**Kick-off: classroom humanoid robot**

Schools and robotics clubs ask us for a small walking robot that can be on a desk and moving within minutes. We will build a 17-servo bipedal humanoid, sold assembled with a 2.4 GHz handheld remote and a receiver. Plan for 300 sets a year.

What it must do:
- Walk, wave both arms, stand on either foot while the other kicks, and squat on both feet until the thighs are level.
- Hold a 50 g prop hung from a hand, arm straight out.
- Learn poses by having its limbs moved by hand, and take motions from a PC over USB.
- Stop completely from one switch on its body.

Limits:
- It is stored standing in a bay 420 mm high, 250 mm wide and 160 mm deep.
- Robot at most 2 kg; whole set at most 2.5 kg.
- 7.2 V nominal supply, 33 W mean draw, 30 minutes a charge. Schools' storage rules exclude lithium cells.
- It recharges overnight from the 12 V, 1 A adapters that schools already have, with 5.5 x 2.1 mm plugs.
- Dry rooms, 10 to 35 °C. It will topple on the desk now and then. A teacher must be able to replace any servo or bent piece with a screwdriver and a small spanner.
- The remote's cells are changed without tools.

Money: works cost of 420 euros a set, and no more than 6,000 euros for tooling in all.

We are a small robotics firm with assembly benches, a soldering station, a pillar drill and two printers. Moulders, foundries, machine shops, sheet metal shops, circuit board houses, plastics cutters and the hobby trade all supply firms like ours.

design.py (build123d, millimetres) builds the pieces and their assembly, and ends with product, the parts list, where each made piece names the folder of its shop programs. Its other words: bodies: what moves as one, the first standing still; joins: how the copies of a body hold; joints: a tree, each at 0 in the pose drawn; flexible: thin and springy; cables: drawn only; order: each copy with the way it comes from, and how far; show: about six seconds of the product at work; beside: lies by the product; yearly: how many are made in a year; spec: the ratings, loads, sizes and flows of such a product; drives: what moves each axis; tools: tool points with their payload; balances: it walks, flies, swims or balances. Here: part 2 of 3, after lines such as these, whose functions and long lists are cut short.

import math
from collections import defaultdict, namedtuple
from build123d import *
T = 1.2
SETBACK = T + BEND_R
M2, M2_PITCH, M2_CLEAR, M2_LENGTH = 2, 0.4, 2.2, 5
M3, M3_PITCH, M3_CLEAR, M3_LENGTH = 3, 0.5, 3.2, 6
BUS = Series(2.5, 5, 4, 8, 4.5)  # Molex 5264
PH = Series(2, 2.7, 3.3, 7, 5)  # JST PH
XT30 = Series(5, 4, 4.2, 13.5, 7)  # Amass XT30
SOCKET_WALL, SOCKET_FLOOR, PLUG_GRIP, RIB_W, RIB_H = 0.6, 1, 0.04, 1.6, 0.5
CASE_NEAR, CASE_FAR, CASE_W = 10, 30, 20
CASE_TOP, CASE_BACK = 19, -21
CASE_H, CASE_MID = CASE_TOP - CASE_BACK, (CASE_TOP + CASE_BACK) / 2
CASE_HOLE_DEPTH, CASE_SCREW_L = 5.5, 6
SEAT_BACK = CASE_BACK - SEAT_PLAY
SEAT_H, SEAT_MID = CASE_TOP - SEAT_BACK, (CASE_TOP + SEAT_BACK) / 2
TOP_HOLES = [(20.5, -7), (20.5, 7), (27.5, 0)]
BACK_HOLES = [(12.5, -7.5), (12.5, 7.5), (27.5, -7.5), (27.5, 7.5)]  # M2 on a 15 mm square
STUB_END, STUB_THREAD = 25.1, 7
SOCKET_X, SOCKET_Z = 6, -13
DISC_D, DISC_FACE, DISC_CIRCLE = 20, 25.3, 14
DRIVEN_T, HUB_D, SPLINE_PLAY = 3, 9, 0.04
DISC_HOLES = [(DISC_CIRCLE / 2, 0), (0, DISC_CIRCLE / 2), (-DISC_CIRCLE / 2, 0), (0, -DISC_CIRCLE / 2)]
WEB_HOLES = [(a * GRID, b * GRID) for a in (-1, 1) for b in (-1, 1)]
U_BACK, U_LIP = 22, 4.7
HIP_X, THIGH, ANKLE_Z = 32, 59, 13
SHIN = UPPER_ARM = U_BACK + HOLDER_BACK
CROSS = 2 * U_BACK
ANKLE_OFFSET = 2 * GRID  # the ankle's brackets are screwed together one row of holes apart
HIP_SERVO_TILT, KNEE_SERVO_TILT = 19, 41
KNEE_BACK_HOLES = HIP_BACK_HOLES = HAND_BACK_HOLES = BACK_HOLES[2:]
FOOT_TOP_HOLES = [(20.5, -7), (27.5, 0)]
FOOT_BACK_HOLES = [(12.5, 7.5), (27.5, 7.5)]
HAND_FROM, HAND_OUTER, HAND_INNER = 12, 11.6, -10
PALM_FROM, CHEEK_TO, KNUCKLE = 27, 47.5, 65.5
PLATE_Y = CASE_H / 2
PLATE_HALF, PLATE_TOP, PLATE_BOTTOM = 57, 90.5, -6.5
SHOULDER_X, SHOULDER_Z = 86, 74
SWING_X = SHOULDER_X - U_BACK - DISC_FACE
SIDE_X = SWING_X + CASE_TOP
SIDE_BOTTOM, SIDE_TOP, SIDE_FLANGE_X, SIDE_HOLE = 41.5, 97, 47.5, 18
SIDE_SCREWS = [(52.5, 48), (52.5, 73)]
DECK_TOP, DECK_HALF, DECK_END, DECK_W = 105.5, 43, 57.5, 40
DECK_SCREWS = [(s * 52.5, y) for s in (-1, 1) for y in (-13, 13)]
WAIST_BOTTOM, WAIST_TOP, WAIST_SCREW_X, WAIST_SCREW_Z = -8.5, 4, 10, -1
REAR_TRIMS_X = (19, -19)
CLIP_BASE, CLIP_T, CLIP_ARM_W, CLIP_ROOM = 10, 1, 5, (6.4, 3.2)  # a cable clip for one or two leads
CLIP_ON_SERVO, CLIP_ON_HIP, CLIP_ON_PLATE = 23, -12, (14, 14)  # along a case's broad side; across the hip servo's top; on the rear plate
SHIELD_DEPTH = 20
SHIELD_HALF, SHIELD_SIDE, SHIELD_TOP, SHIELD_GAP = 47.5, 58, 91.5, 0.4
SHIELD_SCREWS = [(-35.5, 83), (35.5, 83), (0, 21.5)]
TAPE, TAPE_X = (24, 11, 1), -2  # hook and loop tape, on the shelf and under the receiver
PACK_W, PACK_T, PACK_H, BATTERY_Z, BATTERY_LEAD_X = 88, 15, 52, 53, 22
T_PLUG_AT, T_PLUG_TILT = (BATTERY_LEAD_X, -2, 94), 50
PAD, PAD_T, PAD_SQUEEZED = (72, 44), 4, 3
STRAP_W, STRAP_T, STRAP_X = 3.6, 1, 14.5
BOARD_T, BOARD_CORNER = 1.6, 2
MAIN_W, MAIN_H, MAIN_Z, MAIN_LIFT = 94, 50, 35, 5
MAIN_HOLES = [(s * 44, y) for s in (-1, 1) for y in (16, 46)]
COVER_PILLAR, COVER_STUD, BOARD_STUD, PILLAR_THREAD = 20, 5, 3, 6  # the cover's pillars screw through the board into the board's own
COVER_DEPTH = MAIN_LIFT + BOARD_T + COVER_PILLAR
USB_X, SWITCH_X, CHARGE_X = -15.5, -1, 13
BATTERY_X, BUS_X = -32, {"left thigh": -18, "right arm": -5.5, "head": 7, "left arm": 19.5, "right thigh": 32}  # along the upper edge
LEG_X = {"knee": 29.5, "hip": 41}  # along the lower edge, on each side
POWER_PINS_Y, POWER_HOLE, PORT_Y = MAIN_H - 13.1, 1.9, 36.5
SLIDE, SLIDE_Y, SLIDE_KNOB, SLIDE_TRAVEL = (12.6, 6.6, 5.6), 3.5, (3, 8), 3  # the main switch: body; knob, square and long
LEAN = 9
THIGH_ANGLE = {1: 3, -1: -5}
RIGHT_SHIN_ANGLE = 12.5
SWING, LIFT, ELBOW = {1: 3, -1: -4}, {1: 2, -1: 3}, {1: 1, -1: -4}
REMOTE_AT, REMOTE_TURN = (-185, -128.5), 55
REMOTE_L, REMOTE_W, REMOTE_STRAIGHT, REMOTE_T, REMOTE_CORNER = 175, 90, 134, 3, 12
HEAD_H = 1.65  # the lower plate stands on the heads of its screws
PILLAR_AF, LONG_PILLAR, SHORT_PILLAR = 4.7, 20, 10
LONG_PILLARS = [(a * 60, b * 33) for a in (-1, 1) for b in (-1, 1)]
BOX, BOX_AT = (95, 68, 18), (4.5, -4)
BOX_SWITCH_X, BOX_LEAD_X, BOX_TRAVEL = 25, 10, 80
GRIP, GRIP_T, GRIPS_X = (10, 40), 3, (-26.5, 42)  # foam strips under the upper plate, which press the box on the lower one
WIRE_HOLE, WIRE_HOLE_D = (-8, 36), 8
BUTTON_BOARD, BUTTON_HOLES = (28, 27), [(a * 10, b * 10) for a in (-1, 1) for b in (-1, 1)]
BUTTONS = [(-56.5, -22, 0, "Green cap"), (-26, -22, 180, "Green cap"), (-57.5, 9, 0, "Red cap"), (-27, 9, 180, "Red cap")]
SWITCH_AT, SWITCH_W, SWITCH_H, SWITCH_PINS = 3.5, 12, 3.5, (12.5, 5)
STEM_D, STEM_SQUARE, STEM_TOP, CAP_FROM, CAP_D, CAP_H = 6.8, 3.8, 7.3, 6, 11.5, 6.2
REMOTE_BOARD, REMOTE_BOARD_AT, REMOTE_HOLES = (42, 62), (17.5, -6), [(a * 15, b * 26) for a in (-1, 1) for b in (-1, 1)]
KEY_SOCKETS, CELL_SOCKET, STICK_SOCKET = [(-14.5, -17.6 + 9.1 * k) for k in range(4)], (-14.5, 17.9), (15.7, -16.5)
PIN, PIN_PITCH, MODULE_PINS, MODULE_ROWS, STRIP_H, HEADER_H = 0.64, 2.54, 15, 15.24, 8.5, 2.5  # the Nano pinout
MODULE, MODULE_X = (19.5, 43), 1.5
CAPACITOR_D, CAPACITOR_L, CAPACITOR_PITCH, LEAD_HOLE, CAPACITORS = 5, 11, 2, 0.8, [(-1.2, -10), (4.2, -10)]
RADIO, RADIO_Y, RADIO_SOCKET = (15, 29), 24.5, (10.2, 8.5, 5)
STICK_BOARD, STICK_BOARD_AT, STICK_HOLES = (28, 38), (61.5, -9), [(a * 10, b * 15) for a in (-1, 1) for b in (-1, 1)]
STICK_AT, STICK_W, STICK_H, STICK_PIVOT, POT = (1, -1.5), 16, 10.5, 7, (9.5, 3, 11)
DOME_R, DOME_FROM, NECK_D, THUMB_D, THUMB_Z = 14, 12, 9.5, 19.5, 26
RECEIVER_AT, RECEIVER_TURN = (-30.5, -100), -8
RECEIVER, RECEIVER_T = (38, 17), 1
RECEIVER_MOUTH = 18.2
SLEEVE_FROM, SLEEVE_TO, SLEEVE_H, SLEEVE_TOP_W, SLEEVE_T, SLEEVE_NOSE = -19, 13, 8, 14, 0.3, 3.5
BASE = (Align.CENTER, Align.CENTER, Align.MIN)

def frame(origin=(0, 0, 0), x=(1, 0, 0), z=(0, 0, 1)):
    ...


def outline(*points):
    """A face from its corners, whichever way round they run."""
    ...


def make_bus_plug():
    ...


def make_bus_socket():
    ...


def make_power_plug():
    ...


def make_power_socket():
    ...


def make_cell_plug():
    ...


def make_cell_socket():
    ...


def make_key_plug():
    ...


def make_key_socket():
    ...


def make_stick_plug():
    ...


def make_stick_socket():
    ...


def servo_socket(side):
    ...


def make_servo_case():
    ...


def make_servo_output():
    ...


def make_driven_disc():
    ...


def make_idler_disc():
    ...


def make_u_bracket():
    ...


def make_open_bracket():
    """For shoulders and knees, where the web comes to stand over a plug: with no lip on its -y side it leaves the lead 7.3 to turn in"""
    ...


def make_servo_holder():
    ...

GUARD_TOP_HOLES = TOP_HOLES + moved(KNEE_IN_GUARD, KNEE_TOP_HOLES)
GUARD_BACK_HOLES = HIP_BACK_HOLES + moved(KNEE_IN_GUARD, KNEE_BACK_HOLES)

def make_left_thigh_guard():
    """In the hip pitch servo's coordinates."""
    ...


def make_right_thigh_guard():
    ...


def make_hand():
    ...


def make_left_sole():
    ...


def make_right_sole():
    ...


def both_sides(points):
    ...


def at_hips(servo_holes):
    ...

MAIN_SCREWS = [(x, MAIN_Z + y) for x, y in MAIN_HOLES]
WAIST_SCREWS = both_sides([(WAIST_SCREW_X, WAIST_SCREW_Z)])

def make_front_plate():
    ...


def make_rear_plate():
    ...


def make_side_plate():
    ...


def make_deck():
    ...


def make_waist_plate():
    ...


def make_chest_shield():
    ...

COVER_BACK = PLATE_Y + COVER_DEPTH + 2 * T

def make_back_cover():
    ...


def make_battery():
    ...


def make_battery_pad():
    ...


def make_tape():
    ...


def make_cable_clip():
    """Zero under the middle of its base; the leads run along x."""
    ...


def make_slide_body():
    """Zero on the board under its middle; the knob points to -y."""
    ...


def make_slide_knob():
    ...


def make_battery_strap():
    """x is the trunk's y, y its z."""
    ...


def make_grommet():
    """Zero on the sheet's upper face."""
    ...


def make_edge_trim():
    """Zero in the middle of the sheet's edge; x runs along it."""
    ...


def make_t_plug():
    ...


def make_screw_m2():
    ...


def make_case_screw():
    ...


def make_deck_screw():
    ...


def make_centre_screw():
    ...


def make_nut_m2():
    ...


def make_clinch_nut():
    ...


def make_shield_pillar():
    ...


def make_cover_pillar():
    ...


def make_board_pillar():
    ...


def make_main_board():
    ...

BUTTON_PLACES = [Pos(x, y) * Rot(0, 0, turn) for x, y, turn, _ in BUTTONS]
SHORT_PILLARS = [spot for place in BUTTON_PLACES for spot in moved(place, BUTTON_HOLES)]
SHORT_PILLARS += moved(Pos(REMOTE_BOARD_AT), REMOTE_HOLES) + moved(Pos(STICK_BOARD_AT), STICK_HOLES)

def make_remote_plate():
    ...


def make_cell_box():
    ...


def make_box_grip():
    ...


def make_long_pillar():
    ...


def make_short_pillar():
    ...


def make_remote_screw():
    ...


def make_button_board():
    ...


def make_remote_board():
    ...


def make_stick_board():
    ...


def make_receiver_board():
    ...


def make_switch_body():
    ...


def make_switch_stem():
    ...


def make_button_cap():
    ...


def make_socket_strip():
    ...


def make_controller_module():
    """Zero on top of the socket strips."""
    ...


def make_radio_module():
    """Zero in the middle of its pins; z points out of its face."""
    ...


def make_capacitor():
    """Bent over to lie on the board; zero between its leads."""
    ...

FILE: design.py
def make_stick_body():
    with BuildPart() as body:
        Box(STICK_W, STICK_W, STICK_H, align=BASE)
        for turn in (0, 90):  # a potentiometer on each axis
            with Locations(Rot(0, 0, turn) * Pos(0, -(STICK_W + POT[1]) / 2)):
                Box(*POT, align=BASE)
                with Locations(Pos(0, -POT[1] / 2, STICK_PIVOT) * Rot(90, 0, 0)):
                    Cylinder(2, 0.6)
        with Locations((-STICK_W / 2 - 2.5, 0, 0)):
            Box(5, 8, 4.5, align=BASE)
        with Locations((0, 0, STICK_PIVOT)):
            Sphere(4.1, mode=Mode.SUBTRACT)
            Cone(3, 6, STICK_H - STICK_PIVOT, align=BASE, mode=Mode.SUBTRACT)
    return body.part


def make_stick_lever():
    """The lever with its thumb cap and dome."""
    def on_dome(radius, r):
        return r, STICK_PIVOT + math.sqrt(radius ** 2 - r ** 2)

    rim, inner = (math.sqrt(r ** 2 - (DOME_FROM - STICK_PIVOT) ** 2) for r in (DOME_R, DOME_R - 1))
    with BuildPart() as lever:
        with BuildSketch(Plane.XZ):
            with BuildLine():
                Polyline((0, THUMB_Z + 5), (0, STICK_PIVOT), (2, STICK_PIVOT), on_dome(DOME_R - 1, 2))
                RadiusArc(on_dome(DOME_R - 1, 2), (inner, DOME_FROM), DOME_R - 1)
                Line((inner, DOME_FROM), (rim, DOME_FROM))
                RadiusArc((rim, DOME_FROM), on_dome(DOME_R, NECK_D / 2), -DOME_R)
                Polyline(on_dome(DOME_R, NECK_D / 2), (NECK_D / 2, THUMB_Z), (THUMB_D / 2, THUMB_Z))
                RadiusArc((THUMB_D / 2, THUMB_Z), (THUMB_D / 2 - 2.5, THUMB_Z + 3.7), -4)
                RadiusArc((THUMB_D / 2 - 2.5, THUMB_Z + 3.7), (0, THUMB_Z + 5), -21)
            make_face()
        revolve()
        with Locations((0, 0, STICK_PIVOT)):
            Sphere(4)
    return lever.part


def make_receiver_sleeve():
    """Shrunk shut over the aerial's end, open at the socket."""
    half, top = RECEIVER[1] / 2, SLEEVE_TOP_W / 2
    outside = [(half + SLEEVE_T, 0), (half + SLEEVE_T, SLEEVE_T + RECEIVER_T), (top, SLEEVE_H)]
    inside = [(half, SLEEVE_T), (half, SLEEVE_T + RECEIVER_T), (top - SLEEVE_T, SLEEVE_H - SLEEVE_T)]

    def wrap(side, start):
        with BuildPart(mode=Mode.PRIVATE) as skin:
            with BuildSketch(Plane.YZ.offset(start)) as section:
                add(outline(*side, *[(-y, z) for y, z in side[::-1]]))
                fillet(section.vertices().group_by(Axis.Y)[-1], 1)
            extrude(section.sketch, amount=SLEEVE_TO - start)
            split(bisect_by=Plane((start, 0, SLEEVE_H / 2), z_dir=(SLEEVE_H / 2, 0, -SLEEVE_NOSE)))
        return skin.part

    with BuildPart() as sleeve:
        add(wrap(outside, SLEEVE_FROM - SLEEVE_T))
        add(wrap(inside, SLEEVE_FROM), mode=Mode.SUBTRACT)
    return sleeve.part


# ---------------------------------------------------------------- where each copy sits, and the order of assembly

PLACES, BODIES = defaultdict(list), defaultdict(list, trunk=[])
JOINS, JOINTS, DRIVES, CABLES, TOOLS, BESIDE, ORDER = [], [], [], [], [], [], []
STALL, STEADY, SPEED = 1.47, 0.74, 375  # N m; N m, taken as half the stall; degrees a second without load
CORE_D, THIN_CORE_D, POWER_CORE_D, LAY = 1.4, 1, 2.4, 16  # 22, 28 and 16 AWG; the length of one twist
X, Y, Z = Vector(1, 0, 0), Vector(0, 1, 0), Vector(0, 0, 1)
FLIP = Rot(180, 0, 0)
SIDES = {1: "left", -1: "right"}


def point(place, *local):
    return [round(v, 3) for v in (place * Pos(*local)).position]


def way(place, local):
    return [round(v, 5) for v in (place * Pos(Vector(local).normalized())).position - place.position]


def copy(piece, place, body):
    PLACES[piece].append(place)
    BODIES[body].append(f"{piece}-{len(PLACES[piece])}")
    return BODIES[body][-1]


def put(names, place=None, local=Z, travel=30):
    names = [names] if isinstance(names, str) else names
    return {"put": names, "from": way(place, local), "travel": travel} if place else {"put": names}


def group(name, *steps):
    ORDER.append({"group": name, "steps": list(steps)})
    return "@" + name


def fit(piece, place, spots, z, side, body, travel=10):
    """Screws, nuts or pillars on the face at z that looks up (side 1) or down (-1)."""
    return put([copy(piece, place * Pos(x, y, z) * Rot(90 - 90 * side, 0, 0), body) for x, y in spots], place, side * Z, travel)


def bolted(place, spots, z, body, piece="Frame screw"):
    """Two sheets, the first with its top at z, held by screws and nuts."""
    return [fit(piece, place, spots, z, 1, body), fit("Nut", place, spots, z - 2 * T, -1, body)]


def clinch(place, spots, side, sheet):
    """Nuts pressed into the inner face of a flange, whose outer face is z = 0 and looks up (side 1) or down (-1)."""
    step = fit("Clinch nut", place, spots, -side * T, -side, "trunk")
    JOINS.extend([nut, sheet, "press"] for nut in step["put"])
    return step


def wire(*points, d, finish):
    """Each point: its body, a place, and a spot and a direction in that place."""
    CABLES.append({"d": d, "finish": finish, "through": [[body, point(place, *at), way(place, along)] for body, place, at, along in points]})


def lead(*points, cores=3, d=CORE_D):
    """Black cores twisted together. Across a joint they run free, as slack."""
    points = [(body, Vector(point(place, *at)), Vector(way(place, along))) for body, place, at, along in points]
    stations = []
    for (body, a, u), (beyond, b, v) in zip(points, points[1:]):
        run = Edge.make_spline([a, b], tangents=[u, v])
        quarters = max(1, round(4 * run.length / LAY)) if body == beyond else 1
        stations += [(body, run @ (k / quarters), run % (k / quarters)) for k in range(quarters)]
    radius, side, strands = d / 2 / sin(180 / cores), X + 2 * Y + 3 * Z, [[] for _ in range(cores)]
    for k, (body, at, along) in enumerate(stations + points[-1:]):
        side = (side - along * side.dot(along)).normalized()
        twist = 2 * math.pi * radius / LAY if 0 < k < len(stations) else 0
        for n, strand in enumerate(strands):
            out = side * cos(90 * k + 360 * n / cores) + along.cross(side) * sin(90 * k + 360 * n / cores)
            strand.append((body, Pos(), at + out * radius, along + along.cross(out) * twist))
    for strand in strands:
        wire(*strand, d=d, finish="black rubber")


def side_entry(board_place, series, x, y, out):
    """The mouth of a socket that lies on a board."""
    return board_place * frame((x, y, BOARD_T + series.thickness / 2 + SOCKET_WALL), Z.cross(out), out)


def tail(mouth, series, leaving=True, across=0, body="trunk"):
    """Where a lead leaves or enters its plug."""
    return body, mouth, (across, 0, series.length - series.depth), Z if leaving else -Z


def solder(piece, place, to):
    name = copy(piece, place, "trunk")
    JOINS.append([name, to, "solder"])
    return name


def plugged(piece, mouth, into, body="trunk"):
    name = copy(piece, mouth, body)
    JOINS.append([name, into, "press"])  # it is held by its contacts and a ramp, and pulls out by hand
    return put(name, mouth, Z, 12)


def connector(socket_piece, plug_piece, mouth, pcb, board_place):
    """A socket soldered to its board, and the plug in it."""
    name = solder(socket_piece, mouth, pcb)
    return [put(name, board_place), plugged(plug_piece, mouth, name)]


class Clip:
    """A self-adhesive clip, which takes the pull of a moving lead off its plug."""

    def __init__(self, body, place, on):
        self.body, self.place = body, place
        name = copy("Cable clip", place, body)
        JOINS.append([name, on, "glue"])  # by its own adhesive
        self.step = put(name, place, Z, 10)

    def through(self, lane=0):
        """Where a lead enters and leaves it; two leads lie in the lanes -1 and 1."""
        return [(self.body, self.place, (end * CLIP_ARM_W / 2, lane * CLIP_ROOM[0] / 4, CLIP_T + CLIP_ROOM[1] / 2), X) for end in (-1, 1)]


class Servo:
    """One axis: the case on one body; the output, its discs and what is screwed to them on the other."""

    def __init__(self, name, case_body, case_place, disc_body, disc_place, parent, axis, travel, after=None):
        self.body, self.place, self.disc_body, self.disc_place = case_body, case_place, disc_body, disc_place
        self.unit = [copy("Servo case", case_place, case_body), copy("Servo output", disc_place, disc_body)]
        JOINTS.append({"name": name, "type": "hinge", "on": parent, "moves": disc_body if parent == case_body else case_body,
                       "at": point(case_place, 0, 0, 0), "axis": axis, "range": [round(v, 1) for v in travel], **({"after": after} if after else {})})
        DRIVES.append({"joint": name, "by": self.unit, "rated": STEADY, "peak": STALL, "speed": SPEED, "brake": False})

    def plugs(self, *sides):
        return [plugged("Bus plug", self.place * servo_socket(s), self.unit[0], self.body) for s in sides]

    def socket(self, side, along=None, leaving=True):
        """Where a lead leaves or enters a plug."""
        return self.body, self.place, (SOCKET_X, side * (CASE_W / 2 + BUS.length - BUS.depth), SOCKET_Z), (1 if leaving else -1) * Vector(along or side * Y)

    def clip(self, side, along):
        """On a broad side, for leads that run toward the case's far end (1) or from it."""
        return Clip(self.body, self.place * frame((CLIP_ON_SERVO, side * CASE_W / 2, SOCKET_Z - CLIP_ROOM[0] / 4), along * X, side * Y), self.unit[0])

    def screws(self, top, back=()):
        faces = ((top, CASE_TOP + T, 1), (back, SEAT_BACK - T, -1))
        return [fit("Case screw", self.place, spots, z, side, self.body) for spots, z, side in faces if spots]

    def discs(self, sides=(1, -1)):
        return [put(copy("Driven disc" if s > 0 else "Idler disc", self.disc_place, self.disc_body), self.place, s * Z, 8) for s in sides]

    def close(self, sides=(1, -1)):
        steps = [fit("Output screw", self.disc_place, [(0, 0)], DISC_FACE, 1, self.disc_body)]
        steps += [fit("Pivot screw", self.place, [(0, 0)], -STUB_END, -1, self.body) for s in sides if s < 0]
        return steps + [fit("Frame screw", self.disc_place, DISC_HOLES, s * (DISC_FACE + T), s, self.disc_body) for s in sides]


def back_to_back(body, first, second, pieces=("U bracket", "U bracket")):
    """A bracket with another, or with a servo holder, screwed to its back."""
    web = first * frame((U_BACK, 0, 0), x=Z, z=-X)
    return group(body + " brackets", put(copy(pieces[0], first, body)), put(copy(pieces[1], second, body), first, X), *bolted(web, WEB_HOLES, T, body))


def held(servo, brackets, sides, *more):
    """A link of a bracket and a holder, with its servo."""
    return group(servo.body, put(brackets), put(servo.unit, servo.place, -X), *servo.plugs(*sides), *servo.screws(TOP_HOLES, BACK_HOLES), *servo.discs(), *more)


def handed_over(s):
    """On the left side the open bracket is turned over."""
    return Rot(90 + 90 * s, 0, 0)


def cos(degrees):
    return math.cos(math.radians(degrees))


def sin(degrees):
    return math.sin(math.radians(degrees))


LEG_DROP = THIGH * cos(THIGH_ANGLE[-1]) + SHIN * cos(RIGHT_SHIN_ANGLE)
SHIN_ANGLE = {s: math.degrees(math.acos((LEG_DROP - THIGH * cos(THIGH_ANGLE[s])) / SHIN)) for s in SIDES}
TRUNK = Pos(0, 0, ANKLE_Z + CROSS + LEG_DROP + CROSS * cos(LEAN) + CASE_MID * sin(LEAN)) * Rot(-LEAN, 0, 0)
FRONT, REAR = TRUNK * Plane.XZ.offset(PLATE_Y).location, TRUNK * Plane.XZ.offset(-PLATE_Y).location
MAIN = TRUNK * frame((0, PLATE_Y + T + MAIN_LIFT, MAIN_Z), x=-X, z=Y)
BUS_MOUTHS = {name: side_entry(MAIN, BUS, x, MAIN_H, Y) for name, x in BUS_X.items()}
BUS_MOUTHS |= {f"{side} {name}": side_entry(MAIN, BUS, -s * x, 0, -Y) for s, side in SIDES.items() for name, x in LEG_X.items()}
POWER_MOUTH, PORT_MOUTH = side_entry(MAIN, XT30, BATTERY_X, MAIN_H, Y), side_entry(MAIN, PH, MAIN_W / 2, PORT_Y, X)
RECEIVER_PORT = side_entry(Pos(0, 0, TAPE[2] + SLEEVE_T + RECEIVER_T - BOARD_T), PH, RECEIVER_MOUTH, 0, X)
FRONT_PLATE, REAR_PLATE, WAIST_PLATE = (copy(name, TRUNK, "trunk") for name in ("Front plate", "Rear plate", "Waist plate"))


def in_trunk(s, *points):
    """Spots and directions on the left side of the trunk, or mirrored to the right."""
    return [("trunk", TRUNK, (s * x, y, z), (s * u, v, w)) for (x, y, z), (u, v, w) in points]


def leg(s):
    hip, thigh, shin, ankle, foot = (f"{SIDES[s]} {n}" for n in ("hip", "thigh", "shin", "ankle", "foot"))
    hip_pitch, knee_bend, shin_angle = THIGH_ANGLE[s] + LEAN, SHIN_ANGLE[s] - THIGH_ANGLE[s], SHIN_ANGLE[s]
    at_hip = TRUNK * Pos(s * HIP_X, CASE_MID, 0)
    at_thigh = at_hip * Pos(0, 0, -CROSS) * Rot(hip_pitch, 0, 0)
    at_shin = at_thigh * Pos(0, 0, -THIGH) * Rot(knee_bend, 0, 0)
    at_ankle = at_shin * Pos(0, 0, -SHIN) * Rot(-shin_angle, 0, 0)
    at_foot = at_ankle * Pos(0, ANKLE_OFFSET, -CROSS)
    out, name = s * X, SIDES[s]
    roll = Servo(name + " hip roll", "trunk", at_hip * frame(x=Z, z=-Y), hip, at_hip * frame(x=-Z, z=-Y), "trunk", way(TRUNK, -s * Y), (-15, 80),
                 after={name + " shoulder lift": 120, SIDES[-s] + " hip roll": 15, "left knee": 90, "right knee": 90})
    pitch = Servo(name + " hip pitch", thigh, at_thigh * Rot(-HIP_SERVO_TILT, 0, 0) * frame(x=-Z, z=out), hip, at_hip * frame((0, 0, -CROSS), Z, out),
                  hip, [-1, 0, 0], (hip_pitch - 45, hip_pitch + 90))
    knee = Servo(name + " knee", thigh, at_thigh * Pos(0, 0, -THIGH) * Rot(KNEE_SERVO_TILT, 0, 0) * frame(x=Z, z=out), shin, at_shin * frame(x=-Z, z=out),
                 thigh, [1, 0, 0], (-knee_bend, 120 - knee_bend))
    flex = Servo(name + " ankle pitch", shin, at_shin * frame((0, 0, -SHIN), Z, out), ankle, at_ankle * frame(x=-Z, z=out),
                 shin, [-1, 0, 0], (-60 - shin_angle, 60 - shin_angle))
    tilt = Servo(name + " ankle roll", foot, at_foot * frame(x=out, z=-Y), ankle, at_foot * frame(x=Z, z=-Y), ankle, [0, s, 0], (-25, 25))

    def handed(spots):
        return [(x, s * y) for x, y in spots]

    sole = copy(name.capitalize() + " sole", at_foot * Pos(0, 0, -ANKLE_Z), foot)
    guard = copy(name.capitalize() + " thigh guard", pitch.place, thigh)
    thigh_clip, shin_clip = pitch.clip(s, 1), flex.clip(-s, -1)
    back_clip = Clip("trunk", TRUNK * frame((s * CLIP_ON_PLATE[0], PLATE_Y + T, CLIP_ON_PLATE[1]), -Z, Y), REAR_PLATE)
    links = [group(foot, put(sole), put(tilt.unit, at_foot), *tilt.plugs(s), *tilt.screws(handed(FOOT_TOP_HOLES), handed(FOOT_BACK_HOLES)), *tilt.discs()),
             back_to_back(ankle, flex.disc_place, tilt.disc_place),
             held(flex, back_to_back(shin, knee.disc_place * handed_over(s), flex.place, ("Open bracket", "Servo holder")), [s], shin_clip.step),
             group(thigh, put(guard), put(pitch.unit, pitch.place, -X), put(knee.unit, knee.place, -X), *pitch.plugs(1, -1), *knee.plugs(1, -1),
                   *pitch.screws(handed(GUARD_TOP_HOLES), handed(GUARD_BACK_HOLES)), *pitch.discs(), *knee.discs(), thigh_clip.step),
             back_to_back(hip, roll.disc_place, pitch.disc_place)]
    whole = group(name + " leg", put(links[0]), put(links[1], at_foot), *tilt.close(), put(links[2], at_ankle), *flex.close(),
                  put(links[3], at_shin), *knee.close(), put(links[4], at_hip), *pitch.close())

    # A 3 A plug feeds two servos at most, so three leads come to each leg. The first feeds the hip roll; past 60 degrees the hip's bracket lifts its loop.
    lead(tail(BUS_MOUTHS[name + " hip"], BUS), *in_trunk(s, ((36, 31, 10), (-0.2, 0, -1)), ((44, 29, -2), (1, -0.1, -0.2)), ((57, 19, 2), (0.1, -1, 0.4))),
         roll.socket(-s, leaving=False))
    # The second goes down the trunk, where a coil pays out 35 through the waist, to the hip pitch; and on behind the leg to the ankle roll
    arch = {1: [((17, 24, 95), (-0.3, -1, 0)), ((11, 16, 87), (-0.5, -0.2, -1))], -1: [((31, 24, 95), (-0.3, -1, 0)), ((21, 16, 89), (-1, -0.1, -0.6))]}[s]
    coil = [((4, 16, 68), (0, 0, -1)), ((2, 15, 34), (0, -0.2, -1)), ((2, 1, 20), (0, -1, 0)), ((2.5, -13, 35), (0, 0, 1)), ((4.5, -1, 50), (0.2, 1, 0)),
            ((6.5, 10, 35), (0, 0, -1)), ((5.5, 4, 12), (-0.1, -0.3, -1)), ((2.5, 0, -8), (0, 0, -1))]
    lead(tail(BUS_MOUTHS[name + " thigh"], BUS), *in_trunk(s, *arch, *coil), (hip, at_hip, (-s * 29.9, 1, -24), (0, -0.2, -1)),
         (hip, at_hip, (-s * 29.9, -12, -38), (0, -1, -0.4)), (thigh, at_thigh, (-s * 21, -25, 0), (s, -0.1, -0.1)), pitch.socket(-s, leaving=False))
    lead(pitch.socket(s), (thigh, pitch.place, (12, s * 18, -15), (1, -s * 0.2, -0.3)), *thigh_clip.through(s),
         (thigh, at_thigh, (-s * 16.5, 6.5, -36), (0, 1, -0.8)), (shin, at_shin, (-9, 30, -1), (0, 0, -1)), *shin_clip.through(),
         (ankle, at_ankle, (-s * 21, 28, 1), (-s * 0.5, 0.6, -1)), (ankle, at_ankle, (-s * 29, 34, -22), (0, -0.1, -1)),
         (ankle, at_ankle, (-s * 21, 26, -34), (s, -0.4, 0.1)), (foot, at_foot, (-s * 11, 13.5, 14.5), (s, 0, 0.4)), (foot, at_foot, (s * 0.5, 13, 18.8), (s, 0, 0.1)),
         tilt.socket(s, leaving=False))
    # The third hangs behind the hip, with slack for both its axes, and feeds the knee
    lead(tail(BUS_MOUTHS[name + " knee"], BUS), *in_trunk(s, ((22, 27, 25), (-1, -0.4, 0))), *back_clip.through(),
         *in_trunk(s, ((21, 32, 1), (1, 0.9, -0.6)), ((32 - 3 * s, 46, -22), (0, 0.3, -1))), (thigh, at_thigh, (-5, 38, -30), (0, -1, -0.4)),
         (thigh, at_thigh, (-s * 3 - 2, 23, -17), (-s * 0.2, -0.7, 1)), (thigh, pitch.place, (10, s * 17, -8), (0.9, -s, -0.5)), *thigh_clip.through(-s),
         (thigh, at_thigh, (-s * 13, 5.5, -35.5), (0, 1, -0.9)), knee.socket(-s, leaving=False))
    # From the knee to the ankle pitch
    lead(knee.socket(s), (shin, at_shin, (24 - s * 13, -38, -6), (0.2, -0.5, -1)), (shin, at_shin, (10 - s * 13, -44, -14), (-1, 0, -0.1)),
         (shin, at_shin, (-2 - s * 13, -40, -27), (0, 0.5, -1)), flex.socket(s, leaving=False))
    return roll, whole, back_clip


def arm(s, roll):
    shoulder, upper, hand = (f"{SIDES[s]} {n}" for n in ("shoulder", "upper arm", "hand"))
    at_shoulder = TRUNK * Pos(s * SHOULDER_X, 0, SHOULDER_Z) * Rot(SWING[s], 0, 0)
    at_upper = at_shoulder * Rot(0, -s * LIFT[s], 0)
    at_hand = at_upper * Pos(0, 0, -UPPER_ARM) * Rot(0, -s * ELBOW[s], 0)
    out, name = s * X, SIDES[s]
    swing = Servo(name + " shoulder swing", "trunk", TRUNK * frame((s * SWING_X, 0, SHOULDER_Z), -Z, out), shoulder,
                  at_shoulder * frame((s * (SWING_X - SHOULDER_X), 0, 0), Y + Z, out), "trunk", [-1, 0, 0], (SWING[s] - 100, SWING[s] + 100))
    lift = Servo(name + " shoulder lift", upper, at_upper * frame(x=-Z, z=-Y), shoulder, at_shoulder * frame(x=-out, z=-Y),
                 shoulder, way(at_shoulder, -s * Y), (-LIFT[s], 160 - LIFT[s]))
    elbow = Servo(name + " elbow", hand, at_hand * frame(x=-Z, z=-Y), upper, at_upper * frame((0, 0, -UPPER_ARM), Z, -Y),
                  upper, way(at_shoulder, -s * Y), (-90 - ELBOW[s], 90 - ELBOW[s]), after={name + " shoulder lift": 80})  # lower, the hand meets the trunk
    at_palm = elbow.place * Pos(0, 0, SEAT_MID) * Rot(90 - 90 * s, 0, 0)
    palm = copy("Hand", at_palm, hand)
    TOOLS.append({"on": palm, "at": point(at_palm, KNUCKLE, HAND_OUTER - T, SEAT_H / 2), "payload_kg": 0.05})
    links = [held(lift, back_to_back(upper, elbow.disc_place, lift.place, ("U bracket", "Servo holder")), (1, -1)),
             group(hand, put(palm), put(elbow.unit, elbow.place, -X), *elbow.plugs(s), *elbow.screws(TOP_HOLES, HAND_BACK_HOLES), *elbow.discs())]
    whole = group(name + " arm", put(links[0]), put(links[1], at_upper, -Z), *elbow.close())
    side = copy("Side plate", TRUNK * Rot(0, 0, 90 - 90 * s), "trunk")
    nuts = [(s * x, z) for x, z in SIDE_SCREWS]
    trim = copy("Edge trim", TRUNK * frame((s * (SIDE_X + T / 2), 0, SIDE_BOTTOM), Y, -Z), "trunk")
    JOINS.append([trim, side, "glue"])  # by its adhesive lining
    wall = group(name + " side", put(side), clinch(FRONT, nuts, 1, side), clinch(REAR, nuts, -1, side), put(trim, TRUNK, -Z),
                 put(swing.unit, TRUNK, -out), *swing.plugs(-s), *swing.screws(TOP_HOLES), *swing.discs([1]))
    hang = [put(copy("Open bracket", lift.disc_place * handed_over(s), shoulder), TRUNK, out), *swing.close([1]), put(whole, at_shoulder, out, 40), *lift.close()]
    clip = Clip("trunk", TRUNK * frame((s * HIP_X, CLIP_ON_HIP, CASE_FAR), out), roll.unit[0])

    # The swing servo shares the hip roll's feed
    lead(roll.socket(s), *in_trunk(s, ((12, 8, 13), (0, -0.7, 1)), ((12, -13, 32), (0.2, -0.5, 1)), ((24, -18.3, 61), (0.2, 0, 1))), swing.socket(-s, leaving=False))
    # The two arms' feeds cross under the deck; each hangs in a loop under its armpit, with slack for swing and lift together
    arch = {1: [((-20, 24, 95), (0, -1, 0.1)), ((-16, 2, 94), (0.6, -1, 0.2)), ((-1, -10, 97), (1, -0.3, 0)), ((10, -11, 86), (0.1, 0, -1))],
            -1: [((-6, 24, 96), (0, -1, 0.4)), ((-2, 8, 101), (0.8, -0.7, 0)), ((13, -3, 101), (1, -0.5, -0.2)), ((17, -8, 91), (-0.6, -0.2, -1)),
                 ((10, -8, 76), (-0.1, 0, -1))]}[s]
    loop = [((47, -11, 30), (1, 0.2, -0.5)), ((60, 3, 21), (0.6, 1, 0)), ((64, 33, 24), (0, 1, 0.4)), ((64, 37, 41), (0, -1, 0.8))]
    lead(tail(BUS_MOUTHS[name + " arm"], BUS), *in_trunk(s, *arch, ((12, -7, 52), (0.2, 0.1, -1))), *clip.through(), *in_trunk(s, *loop),
         (upper, at_upper, (-s * 19, 11, -27), (0, -0.5, 1)), (upper, at_upper, (-s * 18.9, 12.5, -11.5), (0, 0.1, 1)), lift.socket(-s, leaving=False))
    lead(lift.socket(s), (upper, at_upper, (s * 20, 6, -12), (-s * 0.1, -1, -0.8)), (upper, at_upper, (s * 15, -18, -31), (0, 0, -1)),
         (upper, at_upper, (s * 17, -1, -45), (s * 0.2, 1, -0.3)), (upper, at_upper, (s * 20, 13, -58), (0, 0.2, -1)), elbow.socket(s, leaving=False))
    return wall, hang, clip


def robot():
    legs = {s: leg(s) for s in SIDES}
    arms = {s: arm(s, legs[s][0]) for s in SIDES}
    at_head = TRUNK * frame((0, 0, DECK_TOP + DISC_FACE), -Y, -Z)
    neck = Servo("neck", "head", at_head, "trunk", at_head, "trunk", way(TRUNK, Z), (-90, 90))
    head = group("head", put(neck.unit), *neck.plugs(1), *neck.discs([1]), put(copy("Deck", TRUNK, "trunk"), TRUNK, -Z), *neck.close([1]))
    lead(neck.socket(1), ("head", TRUNK, (-26, -6, 150), (-1, 0, 0)), ("head", TRUNK, (-42, -2, 128), (0, 0.3, -1)),
         *in_trunk(1, ((-27, 11, 115), (1, 0.6, -0.2)), ((-11, 22, 111), (0.8, 0.8, -0.5))), tail(BUS_MOUTHS["head"], BUS, False))

    back = group("back", put(REAR_PLATE), fit("Board pillar", REAR, MAIN_SCREWS, -T, -1, "trunk"), fit("Nut", REAR, MAIN_SCREWS, 0, 1, "trunk"),
                 *[clip.step for _, _, clip in legs.values()])
    grommet = copy("Grommet", TRUNK * Pos(0, 0, WAIST_BOTTOM + T), "trunk")
    floor = group("waist", put(WAIST_PLATE), clinch(FRONT, WAIST_SCREWS, 1, WAIST_PLATE), clinch(REAR, WAIST_SCREWS, -1, WAIST_PLATE), put(grommet, TRUNK))
    crossings = [(FRONT_PLATE, BATTERY_LEAD_X, -1), *[(REAR_PLATE, x, 1) for x in REAR_TRIMS_X]]
    trims = [copy("Edge trim", TRUNK * Pos(x, side * (PLATE_Y + T / 2), PLATE_TOP), "trunk") for _, x, side in crossings]
    JOINS.extend([trim, plate, "glue"] for trim, (plate, _, _) in zip(trims, crossings))  # by their adhesive lining
    pack_y = -PLATE_Y - T - PAD_SQUEEZED - PACK_T / 2
    pad, battery = copy("Battery pad", FRONT * Pos(0, BATTERY_Z, T), "trunk"), copy("Battery", TRUNK * Pos(0, pack_y, BATTERY_Z), "trunk")
    straps = [copy("Battery strap", TRUNK * Plane.YZ.offset(s * STRAP_X).location, "trunk") for s in SIDES]
    JOINS.extend([[pad, FRONT_PLATE, "glue"],  # by the foam's own adhesive
                  *[[strap, piece, "tie"] for strap in straps for piece in (battery, FRONT_PLATE)]])

    steps = [put(FRONT_PLATE), fit("Shield pillar", FRONT, SHIELD_SCREWS, T, 1, "trunk"), fit("Frame screw", FRONT, SHIELD_SCREWS, 0, -1, "trunk")]
    for s, (roll, _, _) in legs.items():
        steps += [put(group(SIDES[s] + " hip servo", put(roll.unit), *roll.plugs(1, -1), arms[s][2].step), TRUNK, Y), *roll.screws(TOP_HOLES)]
    # The straps are threaded while both faces of the front plate are open; they stay in it when the pack is changed
    steps += [put(pad, FRONT), put(battery, FRONT), {"put": straps, "in_place": "tied"},
              *[put(wall, TRUNK, Y, 50) for wall, _, _ in arms.values()], fit("Frame screw", FRONT, both_sides(SIDE_SCREWS), T, 1, "trunk"),
              put(floor, TRUNK, Y, 50), fit("Frame screw", FRONT, WAIST_SCREWS, T, 1, "trunk"),
              put(back, TRUNK, Y), fit("Frame screw", REAR, both_sides(SIDE_SCREWS) + WAIST_SCREWS, -T, -1, "trunk"),
              fit("Case screw", REAR, at_hips(BACK_HOLES), -T, -1, "trunk"), put(trims, TRUNK),
              put(head, TRUNK), *bolted(TRUNK * FLIP, DECK_SCREWS, T - SIDE_TOP, "trunk", "Deck screw")]
    for roll, whole, _ in legs.values():
        steps += [*roll.discs(), put(whole, TRUNK, -Z), *roll.close()]
    for _, hang, _ in arms.values():
        steps += hang

    pcb, at_switch = copy("Main board", MAIN, "trunk"), MAIN * Pos(SWITCH_X, SLIDE_Y, BOARD_T)
    switch = [solder("Main switch body", at_switch, pcb), copy("Main switch knob", at_switch, "main switch")]
    JOINTS.append({"name": "main switch", "type": "slide", "on": "trunk", "moves": "main switch", "at": point(at_switch, 0, 0, SLIDE[2] / 2),
                   "axis": way(MAIN, X), "range": [0, SLIDE_TRAVEL], "holds_by": switch})
    controller = group("main board", put(pcb), put(switch, MAIN), *connector("Power socket", "Power plug", POWER_MOUTH, pcb, MAIN),
                       *connector("Port socket", "Receiver plug", PORT_MOUTH, pcb, MAIN),
                       *[step for mouth in BUS_MOUTHS.values() for step in connector("Bus socket", "Bus plug", mouth, pcb, MAIN)])

    # In use the receiver's loop tape holds it on the cover's shelf, with this plug in its socket and its aerial in the open
    at_shelf = TRUNK * Pos(0, COVER_BACK - SETBACK - TAPE[1] / 2, SHIELD_TOP)
    at_free_end = at_shelf * Pos(0, 0, TAPE[2]) * Rot(0, 0, 180) * RECEIVER_PORT
    cover, hooks = copy("Back cover", TRUNK, "trunk"), copy("Hook tape", at_shelf * Pos(TAPE_X, 0, 0), "trunk")
    JOINS.append([hooks, cover, "glue"])  # by its own adhesive
    lead(tail(PORT_MOUTH, PH), *in_trunk(1, ((-53.5, 31, 77), (0, 0.3, 1)), ((-49, 38, 92), (0.8, 0.3, 0.8))), tail(at_free_end, PH, False), cores=4, d=THIN_CORE_D)

    # The T plug is mated in the open and pushed in under the deck; a loop behind the left swing servo lets it come 70 out at the front again
    at_plug = TRUNK * frame(T_PLUG_AT, (cos(T_PLUG_TILT), 0, -sin(T_PLUG_TILT)), Y)
    for k, colour in ((-1, "black rubber"), (1, "red rubber")):
        x, y = k * XT30.pitch / 2 - BATTERY_X, 16.5 - 1.4 * k
        wire(("trunk", TRUNK, (BATTERY_LEAD_X + 2 * k, pack_y, BATTERY_Z + PACK_H / 2), Z), ("trunk", at_plug, (2.5 * k - 1, 0, -17), Z),
             ("trunk", at_plug, (2.5 * k, 0, -8), Z), d=POWER_CORE_D, finish=colour)
        loop = [((22 + 1.6 * k, y, 82), (0, 0, -1)), ((20, y, 62), (0, 0, -1)), ((30, y, 52), (1, 0, 0)), ((40, y, 62), (0, 0, 1)),
                ((x, 12.5, 91.5), (0, 0, 1)), ((x, 21.5, 100.5), (0, 1, 0))]
        wire(("trunk", at_plug, (2.5 * k, 0, 8), Z), *in_trunk(1, *loop),
             tail(POWER_MOUTH, XT30, False, k * XT30.pitch / 2), d=POWER_CORE_D, finish=colour)

    steps += [put(controller, MAIN), fit("Cover pillar", MAIN, MAIN_HOLES, BOARD_T, 1, "trunk"),
              {"put": [cover], "path": [[8 * v for v in way(TRUNK, -Z)], [40 * v for v in way(TRUNK, Y)]]},
              fit("Frame screw", REAR, MAIN_SCREWS, -COVER_DEPTH - 2 * T, -1, "trunk"), put(hooks, TRUNK), put(copy("Receiver plug", at_free_end, "trunk"), TRUNK),
              {"put": [copy("Battery plug", at_plug, "trunk")], "turn": {"at": point(at_plug, 0, 0, 0), "axis": way(TRUNK, -Y), "angle": T_PLUG_TILT},
               "path": [[3.5 * v for v in way(TRUNK, Z)], [60 * v for v in way(TRUNK, -Y)]]},
              put(copy("Chest shield", TRUNK, "trunk"), FRONT), fit("Frame screw", FRONT, SHIELD_SCREWS, SHIELD_DEPTH + 2 * T, 1, "trunk")]
    return steps


ORDER.extend(robot())

def remote():
    base = Pos(REMOTE_AT) * Rot(0, 0, REMOTE_TURN) * Pos(0, 0, HEAD_H)
    deck = base * Pos(0, 0, REMOTE_T + LONG_PILLAR)
    level = deck * Pos(0, 0, REMOTE_T + SHORT_PILLAR)

    def top_entry(spot, turn):
        return at_main * Pos(*spot, BOARD_T + PH.depth + SOCKET_FLOOR) * Rot(0, 0, turn)

    at_main, at_stick = level * Pos(REMOTE_BOARD_AT), level * Pos(STICK_BOARD_AT)
    key_mouths = [(side_entry(level * place, PH, -BUTTON_BOARD[0] / 2, 0, -X), top_entry(spot, 270)) for place, spot in zip(BUTTON_PLACES, KEY_SOCKETS)]
    stick_mouths, cell_mouth = (side_entry(at_stick, PH, 0, STICK_BOARD[1] / 2, Y), top_entry(STICK_SOCKET, 90)), top_entry(CELL_SOCKET, 270)

    def key(k):
        at, body = level * BUTTON_PLACES[k], f"key {k + 1}"
        pcb, at_switch = copy("Button board", at, "trunk"), at * Pos(SWITCH_AT, 0, BOARD_T)
        unit, cap = [solder("Key switch body", at_switch, pcb), copy("Key switch stem", at_switch, body)], copy(BUTTONS[k][3], at_switch, body)
        JOINS.append([cap, unit[1], "press"])  # it snaps over the stem's square head
        JOINTS.append({"name": body, "type": "slide", "on": "trunk", "moves": body, "at": point(at_switch, 0, 0, STEM_TOP), "axis": [0, 0, -1],
                       "range": [0, 0.3], "holds_by": unit})  # it keeps no setting: the switch's own spring returns it
        return group(body, put(pcb), put(unit, at), put(cap, at), *connector("Key socket", "Key plug", key_mouths[k][0], pcb, at))

    at_module, at_lever = at_main * Pos(MODULE_X, 0, BOARD_T + STRIP_H), at_stick * Pos(*STICK_AT, BOARD_T)
    pcb, stick_pcb = copy("Remote board", at_main, "trunk"), copy("Stick board", at_stick, "trunk")
    strips = [solder("Socket strip", at_module * Pos(s * MODULE_ROWS / 2, 0, -STRIP_H), pcb) for s in SIDES]
    capacitors = [solder("Capacitor", at_main * Pos(x, y, BOARD_T), pcb) for x, y in CAPACITORS]
    module = copy("Controller module", at_module, "trunk")
    radio = copy("Radio module", at_module * frame((0, RADIO_Y, HEADER_H + BOARD_T + RADIO_SOCKET[2] / 2), z=-Y), "trunk")
    stick = [solder("Thumb stick body", at_lever, stick_pcb), copy("Thumb stick lever", at_lever, "stick")]
    JOINTS.append({"name": "stick", "type": "ball", "on": "trunk", "moves": "stick", "at": point(at_lever, 0, 0, STICK_PIVOT), "axis": [0, 0, 1],
                   "range": [-22, 22], "holds_by": stick})  # a gimbal that tilts two ways and doesn't turn; its own spring centres it
    lower, top = copy("Remote plate", base, "trunk"), copy("Remote plate", deck, "trunk")
    at_box = base * Pos(*BOX_AT, REMOTE_T)
    box, grips = copy("Cell box", at_box, "cell box"), [copy("Box grip", deck * Pos(x, BOX_AT[1], -GRIP_T), "trunk") for x in GRIPS_X]
    JOINS.extend([grip, top, "glue"] for grip in grips)  # by the foam's own adhesive
    JOINTS.append({"name": "cell box", "type": "slide", "on": "trunk", "moves": "cell box", "at": point(at_box, 0, 0, 0), "axis": way(base, -Y),
                   "range": [0, BOX_TRAVEL], "loose": True, "holds_by": [grips[0], box]})  # it is pushed out from behind to change the cells
    JOINS.extend([[radio, module, "press"], *[[module, strip, "press"] for strip in strips]])  # pins in spring contacts
    boards = [*map(key, range(len(BUTTONS))),
              group("stick board", put(stick_pcb), put(stick, base), *connector("Port socket", "Stick plug", stick_mouths[0], stick_pcb, base)),
              group("remote board", put(pcb), put(strips + capacitors, base),
                    *[step for _, mouth in key_mouths for step in connector("Key header", "Key plug", mouth, pcb, base)],
                    *connector("Stick header", "Stick plug", stick_mouths[1], pcb, base), *connector("Cell header", "Cell plug", cell_mouth, pcb, base),
                    put(module, base), put(radio, base, Y))]
    upper = group("upper plate", put(top), fit("Short pillar", deck, SHORT_PILLARS, REMOTE_T, 1, "trunk"),
                  fit("Remote screw", deck, SHORT_PILLARS, 0, -1, "trunk"), put(grips, deck, -Z))
    feet = fit("Remote screw", base, LONG_PILLARS, 0, -1, "trunk")
    handset = group("remote", put(lower), fit("Long pillar", base, LONG_PILLARS, REMOTE_T, 1, "trunk"), feet,
                    put(upper, base), fit("Remote screw", deck, LONG_PILLARS, REMOTE_T, 1, "trunk"), put(box, base, -Y, BOX_TRAVEL),
                    *[put(one, base) for one in boards], fit("Remote screw", level, SHORT_PILLARS, BOARD_T, 1, "trunk"))

    def over(spot, side):
        """Above a plug of the remote board, coming from the left (-1) or the right."""
        return "trunk", at_main, (spot[0] + side * 4.5, spot[1], 14), -side * X

    gap = REMOTE_BOARD_AT[0] - REMOTE_BOARD[0] / 2 - 2.5
    for (x, y, turn, _), (start, end), spot in zip(BUTTONS, key_mouths, KEY_SOCKETS):
        row = REMOTE_BOARD_AT[1] + spot[1]
        under = [(start, (0, -4.5, 6.5), -Y), (start, (0, -9.5, 1), -Z), (level, (gap - 8, y, -6), X), (level, (gap - 1, row - 1, 1), (0.2, 0, 1))]
        lead(tail(start, PH), *[("trunk", *p) for p in under if not turn], over(spot, -1), tail(end, PH, False), d=THIN_CORE_D)
    under = [(stick_mouths[0], (0, -4.5, 6.5), -Y), (stick_mouths[0], (0, -9.5, 1), -Z), (at_stick, (-4, 0, -6), (-0.5, -1, 0)),
             (at_stick, (-13, -9, -5), (-1, -0.4, 0.4)), (at_stick, (-18.5, -12, 6), (-0.1, -0.1, 1))]
    lead(tail(stick_mouths[0], PH), *[("trunk", *p) for p in under], over(STICK_SOCKET, 1), tail(stick_mouths[1], PH, False), cores=4, d=THIN_CORE_D)
    for k, colour in ((1, "black rubber"), (-1, "red rubber")):
        # The loop behind the box lets it come right out
        y = BOX_AT[1] + BOX[1] / 2 + 9 + 0.8 * k
        wire(("cell box", at_box, (BOX_LEAD_X - k, BOX[1] / 2, 3), Y), ("trunk", base, (BOX_AT[0] + BOX_LEAD_X + 9, y, 6), X), ("trunk", base, (42, y, 5), X),
             ("trunk", base, (49, y, 12), Z), ("trunk", base, (42, y, 19), -X), ("trunk", base, (WIRE_HOLE[0] + 9, y, 16), -X),
             ("trunk", deck, (WIRE_HOLE[0] + k, WIRE_HOLE[1] + 0.8 * k, 1), Z),
             ("trunk", level, (WIRE_HOLE[0] + k - 2, 29, 8 - k), (0, -0.8, 1)),
             ("trunk", at_main, (CELL_SOCKET[0] - 5, CELL_SOCKET[1] - k + 2.5, 13.5 - k), (1, -0.8, 0)),
             tail(cell_mouth, PH, False, k * PH.pitch / 2), d=CORE_D, finish=colour)

    at_receiver = Pos(RECEIVER_AT) * Rot(0, 0, RECEIVER_TURN)
    tape, sleeve = copy("Loop tape", at_receiver * Pos(-TAPE_X, 0, 0), "trunk"), copy("Receiver sleeve", at_receiver * Pos(0, 0, TAPE[2]), "trunk")
    receiver = copy("Receiver board", at_receiver * Pos(0, 0, TAPE[2] + SLEEVE_T), "trunk")
    port = solder("Receiver socket", at_receiver * RECEIVER_PORT, receiver)
    JOINS.extend([[sleeve, receiver, "crimp"],  # shrunk on with hot air
                  [tape, sleeve, "glue"]])  # by its own adhesive
    BESIDE.extend([*feet["put"], receiver, port, sleeve, tape])
    return [put(handset, base), put(group("receiver", put(receiver), put(port, base), put(sleeve, at_receiver, -X, 36), put(tape, base, -Z)), base)]


ORDER.extend(remote())


if __name__ == "__main__":
    front_plate = make_front_plate()
    rear_plate = make_rear_plate()
    side_plate = make_side_plate()
    waist_plate = make_waist_plate()
    deck = make_deck()
    chest_shield = make_chest_shield()
    back_cover = make_back_cover()
    u_bracket = make_u_bracket()
    open_bracket = make_open_bracket()
    servo_holder = make_servo_holder()
    left_thigh_guard = make_left_thigh_guard()
    right_thigh_guard = make_right_thigh_guard()
    left_sole = make_left_sole()
    right_sole = make_right_sole()
    hand = make_hand()
    servo_case = make_servo_case()
    servo_output = make_servo_output()
    driven_disc = make_driven_disc()
    idler_disc = make_idler_disc()
    bus_plug = make_bus_plug()
    main_board = make_main_board()
    bus_socket = make_bus_socket()
    power_socket = make_power_socket()
    power_plug = make_power_plug()
    battery = make_battery()
    battery_pad = make_battery_pad()
    battery_strap = make_battery_strap()
    t_plug = make_t_plug()
    grommet = make_grommet()
    edge_trim = make_edge_trim()
    cable_clip = make_cable_clip()
    tape = make_tape()
    slide_body = make_slide_body()
    slide_knob = make_slide_knob()
    stick_plug = make_stick_plug()
    shield_pillar = make_shield_pillar()
    cover_pillar = make_cover_pillar()
    board_pillar = make_board_pillar()
    screw_m2 = make_screw_m2()
    case_screw = make_case_screw()
    deck_screw = make_deck_screw()
    centre_screw = make_centre_screw()
    nut_m2 = make_nut_m2()
    clinch_nut = make_clinch_nut()
    remote_plate = make_remote_plate()
    cell_box = make_cell_box()
    box_grip = make_box_grip()
    long_pillar = make_long_pillar()
    short_pillar = make_short_pillar()
    remote_screw = make_remote_screw()
    button_board = make_button_board()
    switch_body = make_switch_body()
    switch_stem = make_switch_stem()
    button_cap = make_button_cap()
    remote_board = make_remote_board()
    socket_strip = make_socket_strip()
    capacitor = make_capacitor()
    controller_module = make_controller_module()
    radio_module = make_radio_module()
    stick_board = make_stick_board()
    stick_body = make_stick_body()
    stick_lever = make_stick_lever()
    key_socket = make_key_socket()
    key_plug = make_key_plug()
    stick_socket = make_stick_socket()
    cell_socket = make_cell_socket()
    cell_plug = make_cell_plug()
    receiver_board = make_receiver_board()
    receiver_sleeve = make_receiver_sleeve()
    assembly = Compound(children=[
        *[place * front_plate for place in PLACES["Front plate"]],  # Front plate
        *[place * rear_plate for place in PLACES["Rear plate"]],  # Rear plate
        *[place * side_plate for place in PLACES["Side plate"]],  # Side plate
        *[place * waist_plate for place in PLACES["Waist plate"]],  # Waist plate
        *[place * deck for place in PLACES["Deck"]],  # Deck
        *[place * chest_shield for place in PLACES["Chest shield"]],  # Chest shield
        *[place * back_cover for place in PLACES["Back cover"]],  # Back cover
        *[place * u_bracket for place in PLACES["U bracket"]],  # U bracket
        *[place * open_bracket for place in PLACES["Open bracket"]],  # Open bracket
        *[place * servo_holder for place in PLACES["Servo holder"]],  # Servo holder
        *[place * left_thigh_guard for place in PLACES["Left thigh guard"]],  # Left thigh guard
        *[place * right_thigh_guard for place in PLACES["Right thigh guard"]],  # Right thigh guard
        *[place * left_sole for place in PLACES["Left sole"]],  # Left sole
        *[place * right_sole for place in PLACES["Right sole"]],  # Right sole
        *[place * hand for place in PLACES["Hand"]],  # Hand
        *[place * servo_case for place in PLACES["Servo case"]],  # Servo case
        *[place * servo_output for place in PLACES["Servo output"]],  # Servo output
        *[place * driven_disc for place in PLACES["Driven disc"]],  # Driven disc
        *[place * idler_disc for place in PLACES["Idler disc"]],  # Idler disc
        *[place * bus_plug for place in PLACES["Bus plug"]],  # Bus plug
        *[place * main_board for place in PLACES["Main board"]],  # Main board
        *[place * bus_socket for place in PLACES["Bus socket"]],  # Bus socket
        *[place * power_socket for place in PLACES["Power socket"]],  # Power socket
        *[place * power_plug for place in PLACES["Power plug"]],  # Power plug
        *[place * slide_body for place in PLACES["Main switch body"]],  # Main switch body
        *[place * slide_knob for place in PLACES["Main switch knob"]],  # Main switch knob
        *[place * battery for place in PLACES["Battery"]],  # Battery
        *[place * battery_pad for place in PLACES["Battery pad"]],  # Battery pad
        *[place * battery_strap for place in PLACES["Battery strap"]],  # Battery strap
        *[place * t_plug for place in PLACES["Battery plug"]],  # Battery plug
        *[place * grommet for place in PLACES["Grommet"]],  # Grommet
        *[place * edge_trim for place in PLACES["Edge trim"]],  # Edge trim
        *[place * cable_clip for place in PLACES["Cable clip"]],  # Cable clip
        *[place * tape for place in PLACES["Hook tape"]],  # Hook tape
        *[place * stick_plug for place in PLACES["Receiver plug"]],  # Receiver plug
        *[place * shield_pillar for place in PLACES["Shield pillar"]],  # Shield pillar
        *[place * cover_pillar for place in PLACES["Cover pillar"]],  # Cover pillar
        *[place * board_pillar for place in PLACES["Board pillar"]],  # Board pillar
        *[place * screw_m2 for place in PLACES["Frame screw"]],  # Frame screw
        *[place * case_screw for place in PLACES["Case screw"]],  # Case screw
        *[place * deck_screw for place in PLACES["Deck screw"]],  # Deck screw
        *[place * centre_screw for place in PLACES["Output screw"]],  # Output screw
        *[place * centre_screw for place in PLACES["Pivot screw"]],  # Pivot screw
        *[place * nut_m2 for place in PLACES["Nut"]],  # Nut
        *[place * clinch_nut for place in PLACES["Clinch nut"]],  # Clinch nut
        *[place * remote_plate for place in PLACES["Remote plate"]],  # Remote plate
        *[place * cell_box for place in PLACES["Cell box"]],  # Cell box
        *[place * box_grip for place in PLACES["Box grip"]],  # Box grip
        *[place * long_pillar for place in PLACES["Long pillar"]],  # Long pillar
        *[place * short_pillar for place in PLACES["Short pillar"]],  # Short pillar
        *[place * remote_screw for place in PLACES["Remote screw"]],  # Remote screw
        *[place * button_board for place in PLACES["Button board"]],  # Button board
        *[place * switch_body for place in PLACES["Key switch body"]],  # Key switch body
        *[place * switch_stem for place in PLACES["Key switch stem"]],  # Key switch stem
        *[place * button_cap for place in PLACES["Red cap"]],  # Red cap
        *[place * button_cap for place in PLACES["Green cap"]],  # Green cap
        *[place * remote_board for place in PLACES["Remote board"]],  # Remote board
        *[place * socket_strip for place in PLACES["Socket strip"]],  # Socket strip
        *[place * capacitor for place in PLACES["Capacitor"]],  # Capacitor
        *[place * controller_module for place in PLACES["Controller module"]],  # Controller module
        *[place * radio_module for place in PLACES["Radio module"]],  # Radio module
        *[place * stick_board for place in PLACES["Stick board"]],  # Stick board
        *[place * stick_body for place in PLACES["Thumb stick body"]],  # Thumb stick body
        *[place * stick_lever for place in PLACES["Thumb stick lever"]],  # Thumb stick lever
        *[place * key_socket for place in PLACES["Key socket"]],  # Key socket
        *[place * key_socket for place in PLACES["Key header"]],  # Key header
        *[place * key_plug for place in PLACES["Key plug"]],  # Key plug
        *[place * stick_socket for place in PLACES["Port socket"]],  # Port socket
        *[place * stick_socket for place in PLACES["Stick header"]],  # Stick header
        *[place * stick_plug for place in PLACES["Stick plug"]],  # Stick plug
        *[place * cell_socket for place in PLACES["Cell header"]],  # Cell header
        *[place * cell_plug for place in PLACES["Cell plug"]],  # Cell plug
        *[place * receiver_board for place in PLACES["Receiver board"]],  # Receiver board
        *[place * stick_socket for place in PLACES["Receiver socket"]],  # Receiver socket
        *[place * receiver_sleeve for place in PLACES["Receiver sleeve"]],  # Receiver sleeve
        *[place * tape for place in PLACES["Loop tape"]],  # Loop tape
    ])


def thread(d, pitch, start, end, male=False):
    return {"male": male, "d": d, "pitch": pitch, "from": list(start), "to": list(end)}


def made(name, material="aluminium 5052-H32", finish="#b8172b anodised aluminium"):
    return {name: {"folder": name.lower().replace(" ", "_"), "material": material, "finish": finish}}


def bought(name, material, finish, grams, *threads):
    return {"bought": name, "material": material, "finish": finish, "grams": grams, **({"threads": list(threads)} if threads else {})}


def brass_pillar(d, pitch, length, grams):
    return bought(f"hexagon standoff M{d} x {length}, female-female, brass", "brass", "brass", grams, thread(d, pitch, (0, 0, 0), (0, 0, length)))


def stud_pillar(length, stud, grams):
    return bought(f"male-female hexagon standoff M2 x {length} + {stud}, brass", "brass", "brass", grams,
                  thread(M2, M2_PITCH, (0, 0, length), (0, 0, max(0.8, length - PILLAR_THREAD))), thread(M2, M2_PITCH, (0, 0, 0), (0, 0, -stud), male=True))


def disc_threads(start, end):
    return [thread(M2, M2_PITCH, (x, y, start), (x, y, end)) for x, y in DISC_HOLES]


def pan_screw(length, grams, kind="JIS B 1111, with locking patch"):
    return bought(f"pan head screw M2 x {length}, {kind}, zinc-plated", "steel", "zinc steel", grams, thread(M2, M2_PITCH, (0, 0, 0), (0, 0, -length), male=True))


def both(**axes):
    return {f"{side} {name.replace('_', ' ')}": value for side in SIDES.values() for name, value in axes.items()}


def knee_up(side, lift, out=0):
    """One leg drawn up and swung out, with its sole kept level."""
    return {f"{side} hip pitch": lift, f"{side} knee": 1.75 * lift, f"{side} ankle pitch": 0.75 * lift, f"{side} hip roll": out, f"{side} ankle roll": out}


def sway(left):
    """The trunk moved over the left foot, or with a negative angle over the right one; both soles stay flat."""
    return knee_up("left", 0, -left) | knee_up("right", 0, left)


def arms_swung(left):
    return {"left shoulder swing": left, "right shoulder swing": -left}


SWAY = 9
DANCE = [(both(shoulder_lift=85, elbow=60) | {"neck": 55}, 0.8), (both(shoulder_lift=135, elbow=20) | {"neck": -55}, 0.7),
         (both(shoulder_lift=25, elbow=-15) | {"neck": 0}, 0.7),
         (sway(SWAY), 0.4), (knee_up("right", 44, SWAY) | arms_swung(55), 0.6), (sway(SWAY) | arms_swung(0), 0.5),
         (sway(-SWAY), 0.6), (knee_up("left", 44, SWAY) | arms_swung(-55), 0.6),
         (knee_up("left", 32, 20) | arms_swung(0) | both(shoulder_lift=70, elbow=45) | {"neck": 35}, 0.5),
         (sway(-SWAY) | {"neck": 0}, 0.5), (sway(0) | both(shoulder_lift=0, elbow=0), 0.6)]

SERVO = "serial bus servo SCS15, dual shaft, 40 x 20 x 40, 7.2 V, 1.47 N m, DC motor, metal gears 275:1, potentiometer"
KEY = "key switch 12 x 12, square head, with return spring, 2.6 N"
STICK = "thumb stick, two 10k potentiometers, spring-centred, with cap"
SLIDE_SWITCH = "slide switch SS-12D11, changeover, right-angle, with detent, 2 A"
CENTRE_THREAD = thread(M3, M3_PITCH, (0, 0, 0), (0, 0, -M3_LENGTH), male=True)
CONNECTORS = {"Bus plug": ("5264 plug, 3 pins at 2.5 mm, keyed, 3 A", 0.4), "Bus socket": ("5268 socket, 3 pins, side entry, 3 A", 0.4),
              "Key plug": ("JST PH plug, 3 pins, keyed, 2 A", 0.15), "Key socket": ("JST PH socket, 3 pins, side entry, 2 A", 0.2),
              "Key header": ("JST PH socket, 3 pins, top entry, 2 A", 0.2), "Stick plug": ("JST PH plug, 4 pins, keyed, 2 A", 0.2),
              "Port socket": ("JST PH socket, 4 pins, side entry, 2 A", 0.25), "Stick header": ("JST PH socket, 4 pins, top entry, 2 A", 0.25),
              "Receiver plug": ("JST PH plug, 4 pins, keyed, 2 A", 0.2), "Receiver socket": ("JST PH socket, 4 pins, side entry, surface-mount, 2 A", 0.3),
              "Cell plug": ("JST PH plug, 2 pins, keyed, 2 A", 0.1), "Cell header": ("JST PH socket, 2 pins, top entry, 2 A", 0.15)}
SHEET_PIECES = ["Front plate", "Rear plate", "Side plate", "Waist plate", "Deck", "Chest shield", "Back cover", "U bracket", "Open bracket",
                "Servo holder", "Left thigh guard", "Right thigh guard", "Left sole", "Right sole", "Hand"]

product = {
    "name": "17-servo bipedal humanoid robot kit",
    "yearly": 300,
    "pieces": {
        **{name: entry for piece in SHEET_PIECES for name, entry in made(piece).items()},
        **made("Battery pad", "foam", "black foam"),
        **made("Main board", "FR4", "red plastic"),
        "Servo case": bought(SERVO, "pa6, glass-filled", "black plastic", 53, thread(M3, M3_PITCH, (0, 0, -STUB_END), (0, 0, STUB_THREAD - STUB_END)),
                             *[thread(M2, M2_PITCH, (x, y, CASE_TOP), (x, y, CASE_TOP - CASE_HOLE_DEPTH)) for x, y in TOP_HOLES],
                             *[thread(M2, M2_PITCH, (x, y, CASE_BACK), (x, y, CASE_BACK + CASE_HOLE_DEPTH)) for x, y in BACK_HOLES]),
        "Servo output": bought(SERVO, "brass", "brass", 3, thread(M3, M3_PITCH, (0, 0, STUB_END), (0, 0, STUB_END - STUB_THREAD))),
        "Driven disc": bought("servo horn, round, 25T, 20 mm, four M2 on a 14 mm circle, as sold for the SCS15", "aluminium", "#1c1c1e anodised aluminium", 2.4,
                              *disc_threads(DISC_FACE, DISC_FACE - DRIVEN_T)),
